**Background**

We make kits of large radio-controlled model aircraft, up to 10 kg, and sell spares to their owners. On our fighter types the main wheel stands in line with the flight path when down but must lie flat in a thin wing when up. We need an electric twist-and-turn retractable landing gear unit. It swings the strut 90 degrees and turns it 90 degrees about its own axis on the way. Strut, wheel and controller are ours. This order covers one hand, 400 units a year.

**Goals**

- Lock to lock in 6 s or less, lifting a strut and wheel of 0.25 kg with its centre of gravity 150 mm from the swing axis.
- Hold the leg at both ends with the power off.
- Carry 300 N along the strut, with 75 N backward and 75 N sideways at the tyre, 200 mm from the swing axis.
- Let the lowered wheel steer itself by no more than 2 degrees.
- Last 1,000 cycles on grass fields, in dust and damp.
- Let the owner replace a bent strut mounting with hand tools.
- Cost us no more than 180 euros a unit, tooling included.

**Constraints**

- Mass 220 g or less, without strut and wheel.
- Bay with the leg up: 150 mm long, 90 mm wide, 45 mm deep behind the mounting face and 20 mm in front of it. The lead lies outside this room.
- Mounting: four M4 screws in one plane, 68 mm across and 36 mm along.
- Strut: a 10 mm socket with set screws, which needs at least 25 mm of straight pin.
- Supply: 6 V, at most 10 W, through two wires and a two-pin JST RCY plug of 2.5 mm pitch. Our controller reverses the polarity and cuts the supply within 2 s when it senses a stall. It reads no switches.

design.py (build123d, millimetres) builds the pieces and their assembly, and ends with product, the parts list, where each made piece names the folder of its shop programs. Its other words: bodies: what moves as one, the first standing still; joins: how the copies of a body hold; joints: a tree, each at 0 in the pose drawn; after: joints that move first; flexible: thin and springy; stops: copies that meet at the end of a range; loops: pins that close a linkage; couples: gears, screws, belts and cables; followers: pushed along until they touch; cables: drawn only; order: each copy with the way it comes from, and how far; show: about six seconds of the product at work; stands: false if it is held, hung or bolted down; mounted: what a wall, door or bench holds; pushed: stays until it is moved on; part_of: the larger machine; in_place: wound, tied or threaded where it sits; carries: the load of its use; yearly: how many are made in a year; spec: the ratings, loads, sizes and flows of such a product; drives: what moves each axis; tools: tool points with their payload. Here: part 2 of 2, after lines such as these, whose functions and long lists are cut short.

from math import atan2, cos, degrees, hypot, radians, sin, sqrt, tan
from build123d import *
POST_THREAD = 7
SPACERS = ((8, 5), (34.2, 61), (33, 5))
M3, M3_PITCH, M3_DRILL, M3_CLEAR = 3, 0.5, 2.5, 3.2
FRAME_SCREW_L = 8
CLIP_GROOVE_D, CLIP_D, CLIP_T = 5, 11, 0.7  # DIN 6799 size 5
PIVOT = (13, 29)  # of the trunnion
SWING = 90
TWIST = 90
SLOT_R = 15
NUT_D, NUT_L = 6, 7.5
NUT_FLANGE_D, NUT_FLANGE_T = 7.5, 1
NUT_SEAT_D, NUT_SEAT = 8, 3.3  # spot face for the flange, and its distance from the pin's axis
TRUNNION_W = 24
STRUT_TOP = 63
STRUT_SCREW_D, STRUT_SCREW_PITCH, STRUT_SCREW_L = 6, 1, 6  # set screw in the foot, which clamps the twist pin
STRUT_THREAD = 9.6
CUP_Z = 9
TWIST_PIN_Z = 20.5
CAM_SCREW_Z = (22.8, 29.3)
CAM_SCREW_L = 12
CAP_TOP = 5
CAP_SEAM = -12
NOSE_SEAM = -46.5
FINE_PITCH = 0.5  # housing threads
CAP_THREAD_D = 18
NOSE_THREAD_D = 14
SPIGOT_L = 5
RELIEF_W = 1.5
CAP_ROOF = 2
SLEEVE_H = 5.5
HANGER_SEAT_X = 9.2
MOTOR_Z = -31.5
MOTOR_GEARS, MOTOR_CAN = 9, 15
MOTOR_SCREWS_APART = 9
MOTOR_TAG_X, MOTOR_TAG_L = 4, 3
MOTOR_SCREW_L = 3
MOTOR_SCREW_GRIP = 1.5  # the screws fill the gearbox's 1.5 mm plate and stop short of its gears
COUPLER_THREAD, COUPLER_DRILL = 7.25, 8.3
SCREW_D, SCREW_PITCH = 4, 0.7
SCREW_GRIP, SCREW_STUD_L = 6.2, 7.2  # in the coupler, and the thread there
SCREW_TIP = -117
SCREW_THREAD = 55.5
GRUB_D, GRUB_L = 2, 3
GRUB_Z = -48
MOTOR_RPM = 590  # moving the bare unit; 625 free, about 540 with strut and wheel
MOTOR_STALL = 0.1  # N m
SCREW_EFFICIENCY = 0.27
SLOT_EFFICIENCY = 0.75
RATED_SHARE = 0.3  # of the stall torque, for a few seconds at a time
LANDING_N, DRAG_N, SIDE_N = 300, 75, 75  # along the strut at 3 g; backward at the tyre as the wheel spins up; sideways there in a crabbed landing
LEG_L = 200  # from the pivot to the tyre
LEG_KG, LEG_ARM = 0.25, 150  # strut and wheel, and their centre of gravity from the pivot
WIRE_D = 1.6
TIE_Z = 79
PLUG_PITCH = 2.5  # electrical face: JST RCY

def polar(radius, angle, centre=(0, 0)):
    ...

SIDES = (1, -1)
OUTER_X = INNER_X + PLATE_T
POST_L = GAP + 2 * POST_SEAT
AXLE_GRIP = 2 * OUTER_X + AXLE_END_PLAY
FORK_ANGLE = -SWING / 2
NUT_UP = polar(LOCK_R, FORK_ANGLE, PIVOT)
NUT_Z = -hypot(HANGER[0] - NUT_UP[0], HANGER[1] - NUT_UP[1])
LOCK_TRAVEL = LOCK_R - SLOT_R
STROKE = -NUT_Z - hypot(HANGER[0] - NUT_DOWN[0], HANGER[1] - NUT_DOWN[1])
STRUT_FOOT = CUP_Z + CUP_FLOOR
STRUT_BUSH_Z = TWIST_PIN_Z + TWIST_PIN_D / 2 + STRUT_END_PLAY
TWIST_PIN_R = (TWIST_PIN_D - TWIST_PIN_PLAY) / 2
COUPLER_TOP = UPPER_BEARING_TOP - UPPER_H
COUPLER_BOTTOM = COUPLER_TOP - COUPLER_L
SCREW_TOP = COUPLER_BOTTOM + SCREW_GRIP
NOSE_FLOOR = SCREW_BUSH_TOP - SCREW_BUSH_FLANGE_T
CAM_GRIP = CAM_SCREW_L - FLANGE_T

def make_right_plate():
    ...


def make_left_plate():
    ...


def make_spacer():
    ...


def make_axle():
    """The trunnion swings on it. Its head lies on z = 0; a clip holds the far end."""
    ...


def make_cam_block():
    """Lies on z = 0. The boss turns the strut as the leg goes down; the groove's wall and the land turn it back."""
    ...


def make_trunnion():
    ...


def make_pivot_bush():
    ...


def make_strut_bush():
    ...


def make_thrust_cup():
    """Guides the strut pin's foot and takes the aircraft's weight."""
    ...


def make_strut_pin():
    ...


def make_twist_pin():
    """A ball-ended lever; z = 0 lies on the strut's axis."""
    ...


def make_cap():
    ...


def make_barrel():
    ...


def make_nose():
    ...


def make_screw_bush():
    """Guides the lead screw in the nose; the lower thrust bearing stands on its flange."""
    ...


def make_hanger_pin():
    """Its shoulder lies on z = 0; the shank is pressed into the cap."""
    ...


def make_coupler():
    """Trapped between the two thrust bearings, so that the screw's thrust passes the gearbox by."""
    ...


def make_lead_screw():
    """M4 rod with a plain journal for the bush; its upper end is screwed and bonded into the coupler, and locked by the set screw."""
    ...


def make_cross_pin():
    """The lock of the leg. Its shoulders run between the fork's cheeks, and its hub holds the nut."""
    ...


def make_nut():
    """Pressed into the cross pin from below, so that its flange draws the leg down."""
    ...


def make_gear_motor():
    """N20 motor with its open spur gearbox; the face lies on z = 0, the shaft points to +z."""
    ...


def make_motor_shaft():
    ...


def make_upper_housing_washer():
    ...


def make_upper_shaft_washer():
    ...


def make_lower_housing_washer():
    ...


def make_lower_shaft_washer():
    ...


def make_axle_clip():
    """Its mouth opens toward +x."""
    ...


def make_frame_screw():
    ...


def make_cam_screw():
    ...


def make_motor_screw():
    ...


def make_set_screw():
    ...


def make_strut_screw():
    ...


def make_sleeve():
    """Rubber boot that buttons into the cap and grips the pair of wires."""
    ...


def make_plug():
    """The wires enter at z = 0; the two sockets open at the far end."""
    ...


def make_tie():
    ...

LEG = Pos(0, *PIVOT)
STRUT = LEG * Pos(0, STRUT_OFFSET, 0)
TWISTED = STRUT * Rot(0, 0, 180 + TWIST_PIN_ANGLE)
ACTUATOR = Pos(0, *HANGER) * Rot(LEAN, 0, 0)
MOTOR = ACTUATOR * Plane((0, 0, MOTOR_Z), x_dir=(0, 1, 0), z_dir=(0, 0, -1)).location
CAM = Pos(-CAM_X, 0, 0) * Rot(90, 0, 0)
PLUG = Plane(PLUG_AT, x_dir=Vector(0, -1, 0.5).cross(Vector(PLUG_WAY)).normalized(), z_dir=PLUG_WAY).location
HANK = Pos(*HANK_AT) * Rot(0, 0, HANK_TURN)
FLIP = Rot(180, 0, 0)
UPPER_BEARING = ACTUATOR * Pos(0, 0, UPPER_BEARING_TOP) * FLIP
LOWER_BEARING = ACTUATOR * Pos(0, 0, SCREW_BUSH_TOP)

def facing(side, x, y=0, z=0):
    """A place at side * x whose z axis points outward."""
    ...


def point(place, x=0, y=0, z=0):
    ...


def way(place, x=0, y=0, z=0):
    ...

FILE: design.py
if __name__ == "__main__":
    spacer, frame_screw, pivot_bush, hanger_pin = make_spacer(), make_frame_screw(), make_pivot_bush(), make_hanger_pin()
    cam_screw, motor_screw = make_cam_screw(), make_motor_screw()
    assembly = Compound(children=[
        Location() * make_left_plate(),  # Left plate-1
        Location() * make_right_plate(),  # Right plate-1
        *[facing(1, 0, *at) * spacer for at in SPACERS],  # Spacer
        facing(1, OUTER_X, *PIVOT) * make_axle(),  # Axle-1
        facing(-1, AXLE_GRIP - OUTER_X, *PIVOT) * Rot(0, 0, -90) * make_axle_clip(),  # Axle clip-1
        *[facing(side, OUTER_X, *at) * frame_screw for side in SIDES for at in SPACERS],  # Frame screw
        CAM * make_cam_block(),  # Cam block-1
        *[CAM * Pos(0, z, CAM_GRIP) * cam_screw for z in CAM_SCREW_Z],  # Cam screw
        LEG * make_trunnion(),  # Trunnion-1
        *[LEG * facing(side, TRUNNION_W / 2) * pivot_bush for side in SIDES],  # Pivot bush
        STRUT * Pos(0, 0, CUP_Z) * make_thrust_cup(),  # Thrust cup-1
        STRUT * Pos(0, 0, STRUT_BUSH_Z) * make_strut_bush(),  # Strut bush-1
        TWISTED * Pos(0, 0, STRUT_FOOT) * make_strut_pin(),  # Strut pin-1
        TWISTED * facing(1, 0, 0, TWIST_PIN_Z) * make_twist_pin(),  # Twist pin-1
        TWISTED * Pos(0, 0, TWIST_PIN_Z - TWIST_PIN_R - STRUT_SCREW_L) * FLIP * make_strut_screw(),  # Strut screw-1
        ACTUATOR * make_cap(),  # Cap-1
        ACTUATOR * make_barrel(),  # Barrel-1
        ACTUATOR * make_nose(),  # Nose-1
        ACTUATOR * Pos(0, 0, NOSE_FLOOR) * make_screw_bush(),  # Screw bush-1
        *[ACTUATOR * facing(side, HANGER_SEAT_X) * hanger_pin for side in SIDES],  # Hanger pin
        MOTOR * make_gear_motor(),  # Gear motor-1
        MOTOR * make_motor_shaft(),  # Motor shaft-1
        *[MOTOR * Pos(side * MOTOR_SCREWS_APART / 2, 0, MOTOR_SCREW_GRIP) * motor_screw for side in SIDES],  # Motor screw
        UPPER_BEARING * make_upper_housing_washer(),  # Upper housing washer-1
        UPPER_BEARING * make_upper_shaft_washer(),  # Upper shaft washer-1
        LOWER_BEARING * make_lower_housing_washer(),  # Lower housing washer-1
        LOWER_BEARING * make_lower_shaft_washer(),  # Lower shaft washer-1
        ACTUATOR * make_coupler(),  # Coupler-1
        ACTUATOR * facing(1, SCREW_D / 2 + GRUB_L, 0, GRUB_Z) * make_set_screw(),  # Set screw-1
        ACTUATOR * make_lead_screw(),  # Lead screw-1
        ACTUATOR * facing(1, 0, 0, NUT_Z) * make_cross_pin(),  # Cross pin-1
        ACTUATOR * Pos(0, 0, NUT_Z - NUT_SEAT) * FLIP * make_nut(),  # Nut-1
        ACTUATOR * Pos(0, 0, CAP_TOP) * make_sleeve(),  # Sleeve-1
        HANK * Pos(0, 0, TIE_Z) * Rot(0, 0, -90) * make_tie(),  # Twist tie-1
        PLUG * make_plug(),  # Plug-1
    ])

# The lead from the sleeve to the plug, folded into a hank: the middle of the pair about the hank's axis, and the pair's twist.
LEAD = [
    (35, -10.5, 140.5, 110), (27, -8, 141.5, 150), (18, -5, 139, 215), (11, -1.5, 133, 265), (6.5, 0, 118, 280), (3.6, 0, 100, 275), (2.5, 0, 89, 270), (2.5, 0, 79, 270),
    (2.7, -2, 66, 315), (3, -4.5, 55, 360), (2.6, 1.5, 48.5, 360), (2.2, 7.5, 55, 360), (1.3, 4, 66, 315), (0.8, 1.7, 79, 270), (0.8, 1.7, 89, 270),
    (2.2, 3.5, 104, 315), (4.8, 6, 123, 360), (3.6, 0, 130, 360), (2.2, -6, 123, 360), (1.3, -3.5, 104, 315), (0.8, -1.7, 89, 270), (0.8, -1.7, 79, 270),
    (0, -3, 66, 315), (-0.5, -4.5, 55, 360), (-0.8, 1.5, 48.5, 360), (-1.2, 7.5, 55, 360), (-1.1, 3.5, 66, 405), (-0.9, 0, 79, 450), (-0.9, 0, 89, 450),
    (-0.8, 2.5, 104, 405), (0.8, 6, 127, 360), (-0.8, 0, 134, 360), (-2.4, -6, 127, 360), (-2.4, -2.5, 104, 405), (-2.5, 0, 89, 450), (-2.5, 0, 79, 450),
    (-3.8, -1, 65, 495), (-7.7, -2, 52, 540), (-12.4, -1.5, 40, 540),
]


def wire(side):
    """One wire from its motor tag to its socket in the plug."""
    tag = point(ACTUATOR, 0, side * MOTOR_TAG_X, MOTOR_Z + MOTOR_GEARS + MOTOR_CAN + MOTOR_TAG_L)
    inside = [["actuator", tag, way(ACTUATOR, 0, -side * 0.5, 1)]]
    inside += [["actuator", point(ACTUATOR, 0, side * WIRE_D / 2, z), way(ACTUATOR, z=1)] for z in (CAP_TOP - CAP_ROOF - 1, CAP_TOP + SLEEVE_H - 1)]
    outside = [["frame", point(HANK, *polar(side * WIRE_D / 2, twist, (x, y)), z)] for x, y, z, twist in LEAD]
    return inside + outside + [["frame", point(PLUG, side * PLUG_PITCH / 2, 0, z), way(PLUG, z=1)] for z in (-1, 3)]


def thread(d, pitch, start, end, male=False):
    return {"male": male, "d": d, "pitch": pitch, "from": list(start), "to": list(end)}


def thrust_part(bearing, grams):
    return {"bought": bearing, "material": "bearing steel 100Cr6", "finish": "ground steel", "grams": grams}


def made(folder, material, finish, *threads):
    return {"folder": folder, "material": material, "finish": finish, "threads": list(threads)}


ALUMINIUM, HARD_ALUMINIUM, STAINLESS, BRASS = "aluminium 6061-T6", "aluminium 7075-T6", "stainless steel 303", "brass C360"
SCREW_STEEL = "stainless steel 304"
PIN_STEEL, PLATED = "alloy steel 42CrMo4", "nickel"  # bar as sold, quenched and tempered to about 30 HRC; it yields at 650 MPa or more
SATIN, BRIGHT = "satin anodised aluminium", "bright anodised aluminium"
GEAR_MOTOR = "micro metal gear motor N20 high power 50:1, 6 V, 625 rpm, 0.1 N m and 1.6 A at stall"
UPPER_THRUST = "miniature thrust ball bearing F6-12M, grooved, 6 x 12 x 4.5, static rating 1.5 kN"
LOWER_THRUST = "miniature thrust ball bearing F4-10M, grooved, 4 x 10 x 4, static rating 0.66 kN"
POST_THREADS = [thread(M3, M3_PITCH, (0, 0, side * POST_L / 2), (0, 0, side * (POST_L / 2 - POST_THREAD))) for side in SIDES]
STALL_FORCE = MOTOR_STALL * 1000 * radians(360) * SCREW_EFFICIENCY / SCREW_PITCH  # N
STALL_TORQUE = STALL_FORCE * SLOT_R / 1000 * cos(radians(FORK_ANGLE)) * SLOT_EFFICIENCY  # N m, at the arch's ends
TRAVEL_SECONDS = STROKE / SCREW_PITCH / MOTOR_RPM * 60  # from lock to lock
SWING_SECONDS = TRAVEL_SECONDS * 2 * SLOT_R * sin(radians(SWING / 2)) / STROKE
LOCK_SECONDS = (TRAVEL_SECONDS - SWING_SECONDS) / 2
X, UP = [1, 0, 0], way(ACTUATOR, z=1)
DOWN = way(ACTUATOR, z=-1)

product = {
    "name": "Electric twist-and-turn retractable landing gear unit",
    "yearly": 400,
    "pieces": {
        "Left plate": made("left_plate", ALUMINIUM, SATIN),
        "Right plate": made("right_plate", ALUMINIUM, SATIN),
        "Spacer": made("spacer", ALUMINIUM, "aluminium", *POST_THREADS),
        "Axle": made("axle", PIN_STEEL, PLATED),
        "Cam block": made("cam_block", ALUMINIUM, SATIN),
        "Trunnion": made("trunnion", ALUMINIUM, SATIN),
        "Pivot bush": made("pivot_bush", BRASS, "brass"),
        "Thrust cup": made("thrust_cup", BRASS, "brass"),
        "Strut bush": made("strut_bush", BRASS, "brass"),
        "Strut pin": made("strut_pin", PIN_STEEL, PLATED, thread(STRUT_SCREW_D, STRUT_SCREW_PITCH, (0, 0, 0), (0, 0, STRUT_THREAD))),
        "Twist pin": made("twist_pin", PIN_STEEL, PLATED),
        "Cap": made("cap", ALUMINIUM, BRIGHT, thread(CAP_THREAD_D, FINE_PITCH, (0, 0, CAP_SEAM), (0, 0, CAP_SEAM + SPIGOT_L))),
        "Barrel": made("barrel", ALUMINIUM, BRIGHT, thread(CAP_THREAD_D, FINE_PITCH, (0, 0, CAP_SEAM + SPIGOT_L), (0, 0, CAP_SEAM + RELIEF_W), True),
                       thread(NOSE_THREAD_D, FINE_PITCH, (0, 0, NOSE_SEAM), (0, 0, NOSE_SEAM + SPIGOT_L))),
        "Nose": made("nose", ALUMINIUM, BRIGHT, thread(NOSE_THREAD_D, FINE_PITCH, (0, 0, NOSE_SEAM + SPIGOT_L), (0, 0, NOSE_SEAM + RELIEF_W), True)),
        "Hanger pin": made("hanger_pin", STAINLESS, "stainless steel"),
        "Screw bush": made("screw_bush", BRASS, "brass"),
        "Coupler": made("coupler", HARD_ALUMINIUM, "aluminium", thread(SCREW_D, SCREW_PITCH, (0, 0, COUPLER_BOTTOM), (0, 0, COUPLER_BOTTOM + COUPLER_THREAD))),
        "Lead screw": made("lead_screw", SCREW_STEEL, "stainless steel", thread(SCREW_D, SCREW_PITCH, (0, 0, SCREW_TIP), (0, 0, SCREW_TIP + SCREW_THREAD), True),
                           thread(SCREW_D, SCREW_PITCH, (0, 0, SCREW_TOP), (0, 0, SCREW_TOP - SCREW_STUD_L), True)),
        "Cross pin": made("cross_pin", PIN_STEEL, PLATED),
        "Nut": made("nut", BRASS, "brass", thread(SCREW_D, SCREW_PITCH, (0, 0, NUT_FLANGE_T), (0, 0, -NUT_L))),
        "Frame screw": {"bought": f"ISO10642 M3x{FRAME_SCREW_L}", "finish": "blackened steel"},
        "Cam screw": {"bought": f"ISO4762 M3x{CAM_SCREW_L}", "finish": "blackened steel"},
        "Motor screw": {"bought": f"ISO4762 M1.6x{MOTOR_SCREW_L}"},
        "Set screw": {"bought": f"ISO4026 M2x{GRUB_L}"},
        "Strut screw": {"bought": f"ISO4026 M{STRUT_SCREW_D}x{STRUT_SCREW_L}"},
        "Axle clip": {"bought": f"DIN6799 {CLIP_GROOVE_D}"},
        "Upper housing washer": thrust_part(UPPER_THRUST, 0.8),
        "Upper shaft washer": thrust_part(UPPER_THRUST, 1.4),
        "Lower housing washer": thrust_part(LOWER_THRUST, 0.6),
        "Lower shaft washer": thrust_part(LOWER_THRUST, 0.9),
        "Gear motor": {"bought": GEAR_MOTOR, "material": "steel", "finish": "zinc steel", "grams": 8.5,
                       "threads": [thread(1.6, 0.35, (side * MOTOR_SCREWS_APART / 2, 0, 0), (side * MOTOR_SCREWS_APART / 2, 0, -1.5)) for side in SIDES]},
        "Motor shaft": {"bought": GEAR_MOTOR, "material": "steel", "finish": "steel", "grams": 1.5},
        "Sleeve": {"bought": "rubber strain relief sleeve for a twin lead and a 5 mm hole", "material": "rubber", "finish": "black rubber", "grams": 0.2},
        "Twist tie": {"bought": "PVC-covered twist tie 2 x 150", "material": "PVC", "finish": "black plastic", "grams": 0.8, "flexible": True},
        "Plug": {"bought": "JST RCY two-pin cable plug, 2.5 mm pitch, 3 A", "material": "PA6", "finish": "#e8391f plastic", "grams": 0.4},
    },
    "bodies": {
        "frame": ["Left plate-1", "Right plate-1"],
        "trunnion": ["Trunnion-1", "Pivot bush-1", "Pivot bush-2", "Thrust cup-1", "Strut bush-1"],
        "strut": ["Strut pin-1", "Twist pin-1", "Strut screw-1"],
        "actuator": ["Cap-1", "Barrel-1", "Nose-1", "Screw bush-1", "Hanger pin-1", "Hanger pin-2", "Gear motor-1", "Motor screw-1", "Motor screw-2",
                     "Upper housing washer-1", "Lower housing washer-1", "Sleeve-1"],
        "screw": ["Lead screw-1", "Coupler-1", "Set screw-1", "Motor shaft-1", "Upper shaft washer-1", "Lower shaft washer-1"],
        "nut": ["Cross pin-1", "Nut-1"],
    },
    # Every screw and both housing threads also get threadlocker; only their threads are listed
    "joins": [
        *[[bush, "Trunnion-1", "press"] for bush in ("Pivot bush-1", "Pivot bush-2", "Thrust cup-1", "Strut bush-1")],
        ["Nut-1", "Cross pin-1", "press"],
        *[[f"Hanger pin-{n}", "Cap-1", "press"] for n in (1, 2)],
        ["Screw bush-1", "Nose-1", "press"],
        ["Lead screw-1", "Coupler-1", "glue"],  # high-strength retaining compound in the thread
        ["Axle clip-1", "Axle-1", "snap"],
        ["Sleeve-1", "Cap-1", "snap"],
    ],
    # The cross pin locks the leg at both ends of the swing, and the plates' slots decide when it slides and when the leg swings.
    "joints": [
        {"name": "swing", "type": "hinge", "on": "frame", "moves": "trunnion", "at": point(LEG), "axis": X, "range": [0, SWING], "after": {"lock.slide": LOCK_TRAVEL}},
        {"name": "twist", "type": "hinge", "on": "trunnion", "moves": "strut", "at": point(STRUT, z=TWIST_PIN_Z), "axis": [0, 0, -1], "range": [0, TWIST]},
        {"name": "lock", "type": "turn-slide", "on": "trunnion", "moves": "nut", "at": [0, *NUT_UP], "axis": [0, *polar(-1, FORK_ANGLE)], "about": X, "range": [0, LOCK_TRAVEL], "after": {"swing": 0}},
        {"name": "stroke", "type": "slide", "on": "nut", "moves": "actuator", "at": [0, *NUT_UP], "axis": DOWN, "range": [0, STROKE]},
        {"name": "screw", "type": "hinge", "on": "actuator", "moves": "screw", "at": point(ACTUATOR, z=COUPLER_TOP), "axis": UP},
    ],
    # The actuator rocks on its hanger pins as the nut follows the arch.
    "loops": [{"between": ["actuator", "frame"], "at": point(ACTUATOR), "axis": X}],
    "couples": [{"follows": "screw", "drive": "stroke", "ratio": -360 / SCREW_PITCH, "between": ["Lead screw-1", "Nut-1"]}],
    "followers": [{"joint": "twist", "between": ["Twist pin-1", "Cam block-1"], "pushed": True}],
    "stops": [{"joint": "lock.slide", "at": at, "between": ["Cross pin-1", "Left plate-1"]} for at in (0, LOCK_TRAVEL)]
             + [{"joint": "twist", "at": at, "between": ["Twist pin-1", "Trunnion-1"]} for at in (0, TWIST)],
    # One motor does all in turn: it draws the cross pin out of one lock, swings the leg, and runs the pin into the other lock.
    "drives": [{"joint": "swing", "by": ["Gear motor-1", "Motor shaft-1"], "rated": round(RATED_SHARE * STALL_TORQUE, 2), "peak": round(STALL_TORQUE, 1),
                "speed": round(SWING / SWING_SECONDS)}],
    "tools": [{"on": "Strut pin-1", "at": point(STRUT, z=STRUT_TOP), "payload_kg": round(LEG_KG * LEG_ARM / STRUT_TOP, 2)}],
    # Supply: one rail, 6 V from an H-bridge of the aircraft's separate gear controller; 0.5 A moving, 1.6 A stalled.
    # Gear motor: red and black 22 AWG (5 A) from the plug (3 A) through the sleeve to its two solder tags; the polarity sets the way.
    # Stop: the cross pin meets the slot's end, and the controller senses the stall current and cuts the supply. The unit has no board, sensor or brake.
    "cables": [{"d": WIRE_D, "finish": finish, "through": wire(side)} for side, finish in ((1, "#c8232c plastic"), (-1, "black plastic"))],
    "order": [
        {"group": "shank", "steps": [
            {"put": ["Strut pin-1"]},
            {"put": ["Strut screw-1"], "from": [0, 0, -1], "travel": 15}]},  # left a turn slack
        {"group": "leg", "steps": [
            {"put": ["Trunnion-1"]},
            {"put": ["Pivot bush-1"], "from": X, "travel": 12},
            {"put": ["Pivot bush-2"], "from": [-1, 0, 0], "travel": 12},
            {"put": ["Thrust cup-1"], "from": [0, 0, 1], "travel": 30},
            {"put": ["Strut bush-1"], "from": [0, 0, 1], "travel": 15},
            {"put": ["@shank"], "from": [0, 0, 1], "travel": 30},
            {"put": ["Twist pin-1"], "from": way(TWISTED, 1), "travel": 30}]},  # then clamped, with a key through the cup
        {"group": "spindle", "steps": [
            {"put": ["Coupler-1"]},
            {"put": ["Lead screw-1"], "from": DOWN, "travel": 15},
            {"put": ["Set screw-1"], "from": X, "travel": 6},
            {"put": ["Upper housing washer-1", "Upper shaft washer-1"], "from": UP, "travel": 10},  # packed with grease
            {"put": ["Lower housing washer-1", "Lower shaft washer-1"], "from": DOWN, "travel": 70}]},
        {"group": "guide", "steps": [
            {"put": ["Nose-1"]},
            {"put": ["Screw bush-1"], "from": UP, "travel": 25}]},
        {"group": "lock", "steps": [
            {"put": ["Cross pin-1"]},
            {"put": ["Nut-1"], "from": DOWN, "travel": 12}]},
        {"group": "head", "steps": [
            {"put": ["Cap-1"]},
            {"put": ["Hanger pin-1"], "from": X, "travel": 10},
            {"put": ["Hanger pin-2"], "from": [-1, 0, 0], "travel": 10}]},
        {"group": "drive", "steps": [
            {"put": ["Barrel-1"]},
            {"put": ["Gear motor-1", "Motor shaft-1"], "from": UP, "travel": 40},
            {"put": ["Motor screw-1", "Motor screw-2"], "from": DOWN, "travel": 20},
            {"put": ["@spindle"], "from": DOWN, "travel": 15},  # the coupler's cone finds the shaft; the set screw marks the side of the flat
            {"put": ["@guide"], "from": DOWN, "travel": 80},
            {"put": ["@head"], "from": UP, "travel": 12},  # screwed on over the wires, which are soldered first
            {"put": ["Sleeve-1"], "from": UP, "travel": 8},
            {"put": ["@lock"], "from": DOWN, "travel": 15}]},  # run on with grease until the screw's tip stands 1.5 out of the nut
        {"put": ["Left plate-1"]},
        {"put": ["Cam block-1"], "from": [0, -1, 0], "travel": 10},  # its slope, groove and land are greased, like slots and bushes
        {"put": ["Cam screw-1", "Cam screw-2"], "from": [0, -1, 0], "travel": 25},
        {"put": ["Spacer-1", "Spacer-2", "Spacer-3"], "from": X, "travel": 10},
        {"put": [f"Frame screw-{n}" for n in (4, 5, 6)], "from": [-1, 0, 0], "travel": 30},
        {"put": ["@drive"], "from": X, "travel": 45},
        {"put": ["Right plate-1"], "from": X, "travel": 15},  # it meets hanger pin, cross pin and spacers one after the other
        {"put": [f"Frame screw-{n}" for n in (1, 2, 3)], "from": X, "travel": 30},
        {"put": ["@leg"], "path": [[0, *polar(-7, FORK_ANGLE)], [0, -40, 0]]},  # from the front, its fork over the cross pin
        {"put": ["Axle-1"], "from": X, "travel": 40},
        {"put": ["Axle clip-1"], "from": [0, 1, 0], "travel": 10},
        {"put": ["Plug-1"], "from": way(PLUG, z=1), "travel": 10},
        {"put": ["Twist tie-1"], "in_place": "wound"},
    ],
    "show": [{"move": {"swing": swing, "lock.slide": lock}, "seconds": round(seconds, 2), "steady": True} for start, end in ((0, SWING), (SWING, 0))
             for swing, lock, seconds in ((start, LOCK_TRAVEL, LOCK_SECONDS), (end, LOCK_TRAVEL, SWING_SECONDS), (end, 0, LOCK_SECONDS))],
    "stands": False,
    "mounted": ["Left plate-1", "Right plate-1"],
    "part_of": "radio-controlled model aircraft",
    "carries": [{"on": ["Strut pin-1"], "newtons": LANDING_N}],
    "spec": {"grams": 220, "volts": 6, "watts": 10,
             "loads": [{"on": "Strut pin-1", "newtons": newtons, "way": push, "at": point(STRUT, z=LEG_L)} for newtons, push in ((DRAG_N, [0, -1, 0]), (SIDE_N, X))]},
}
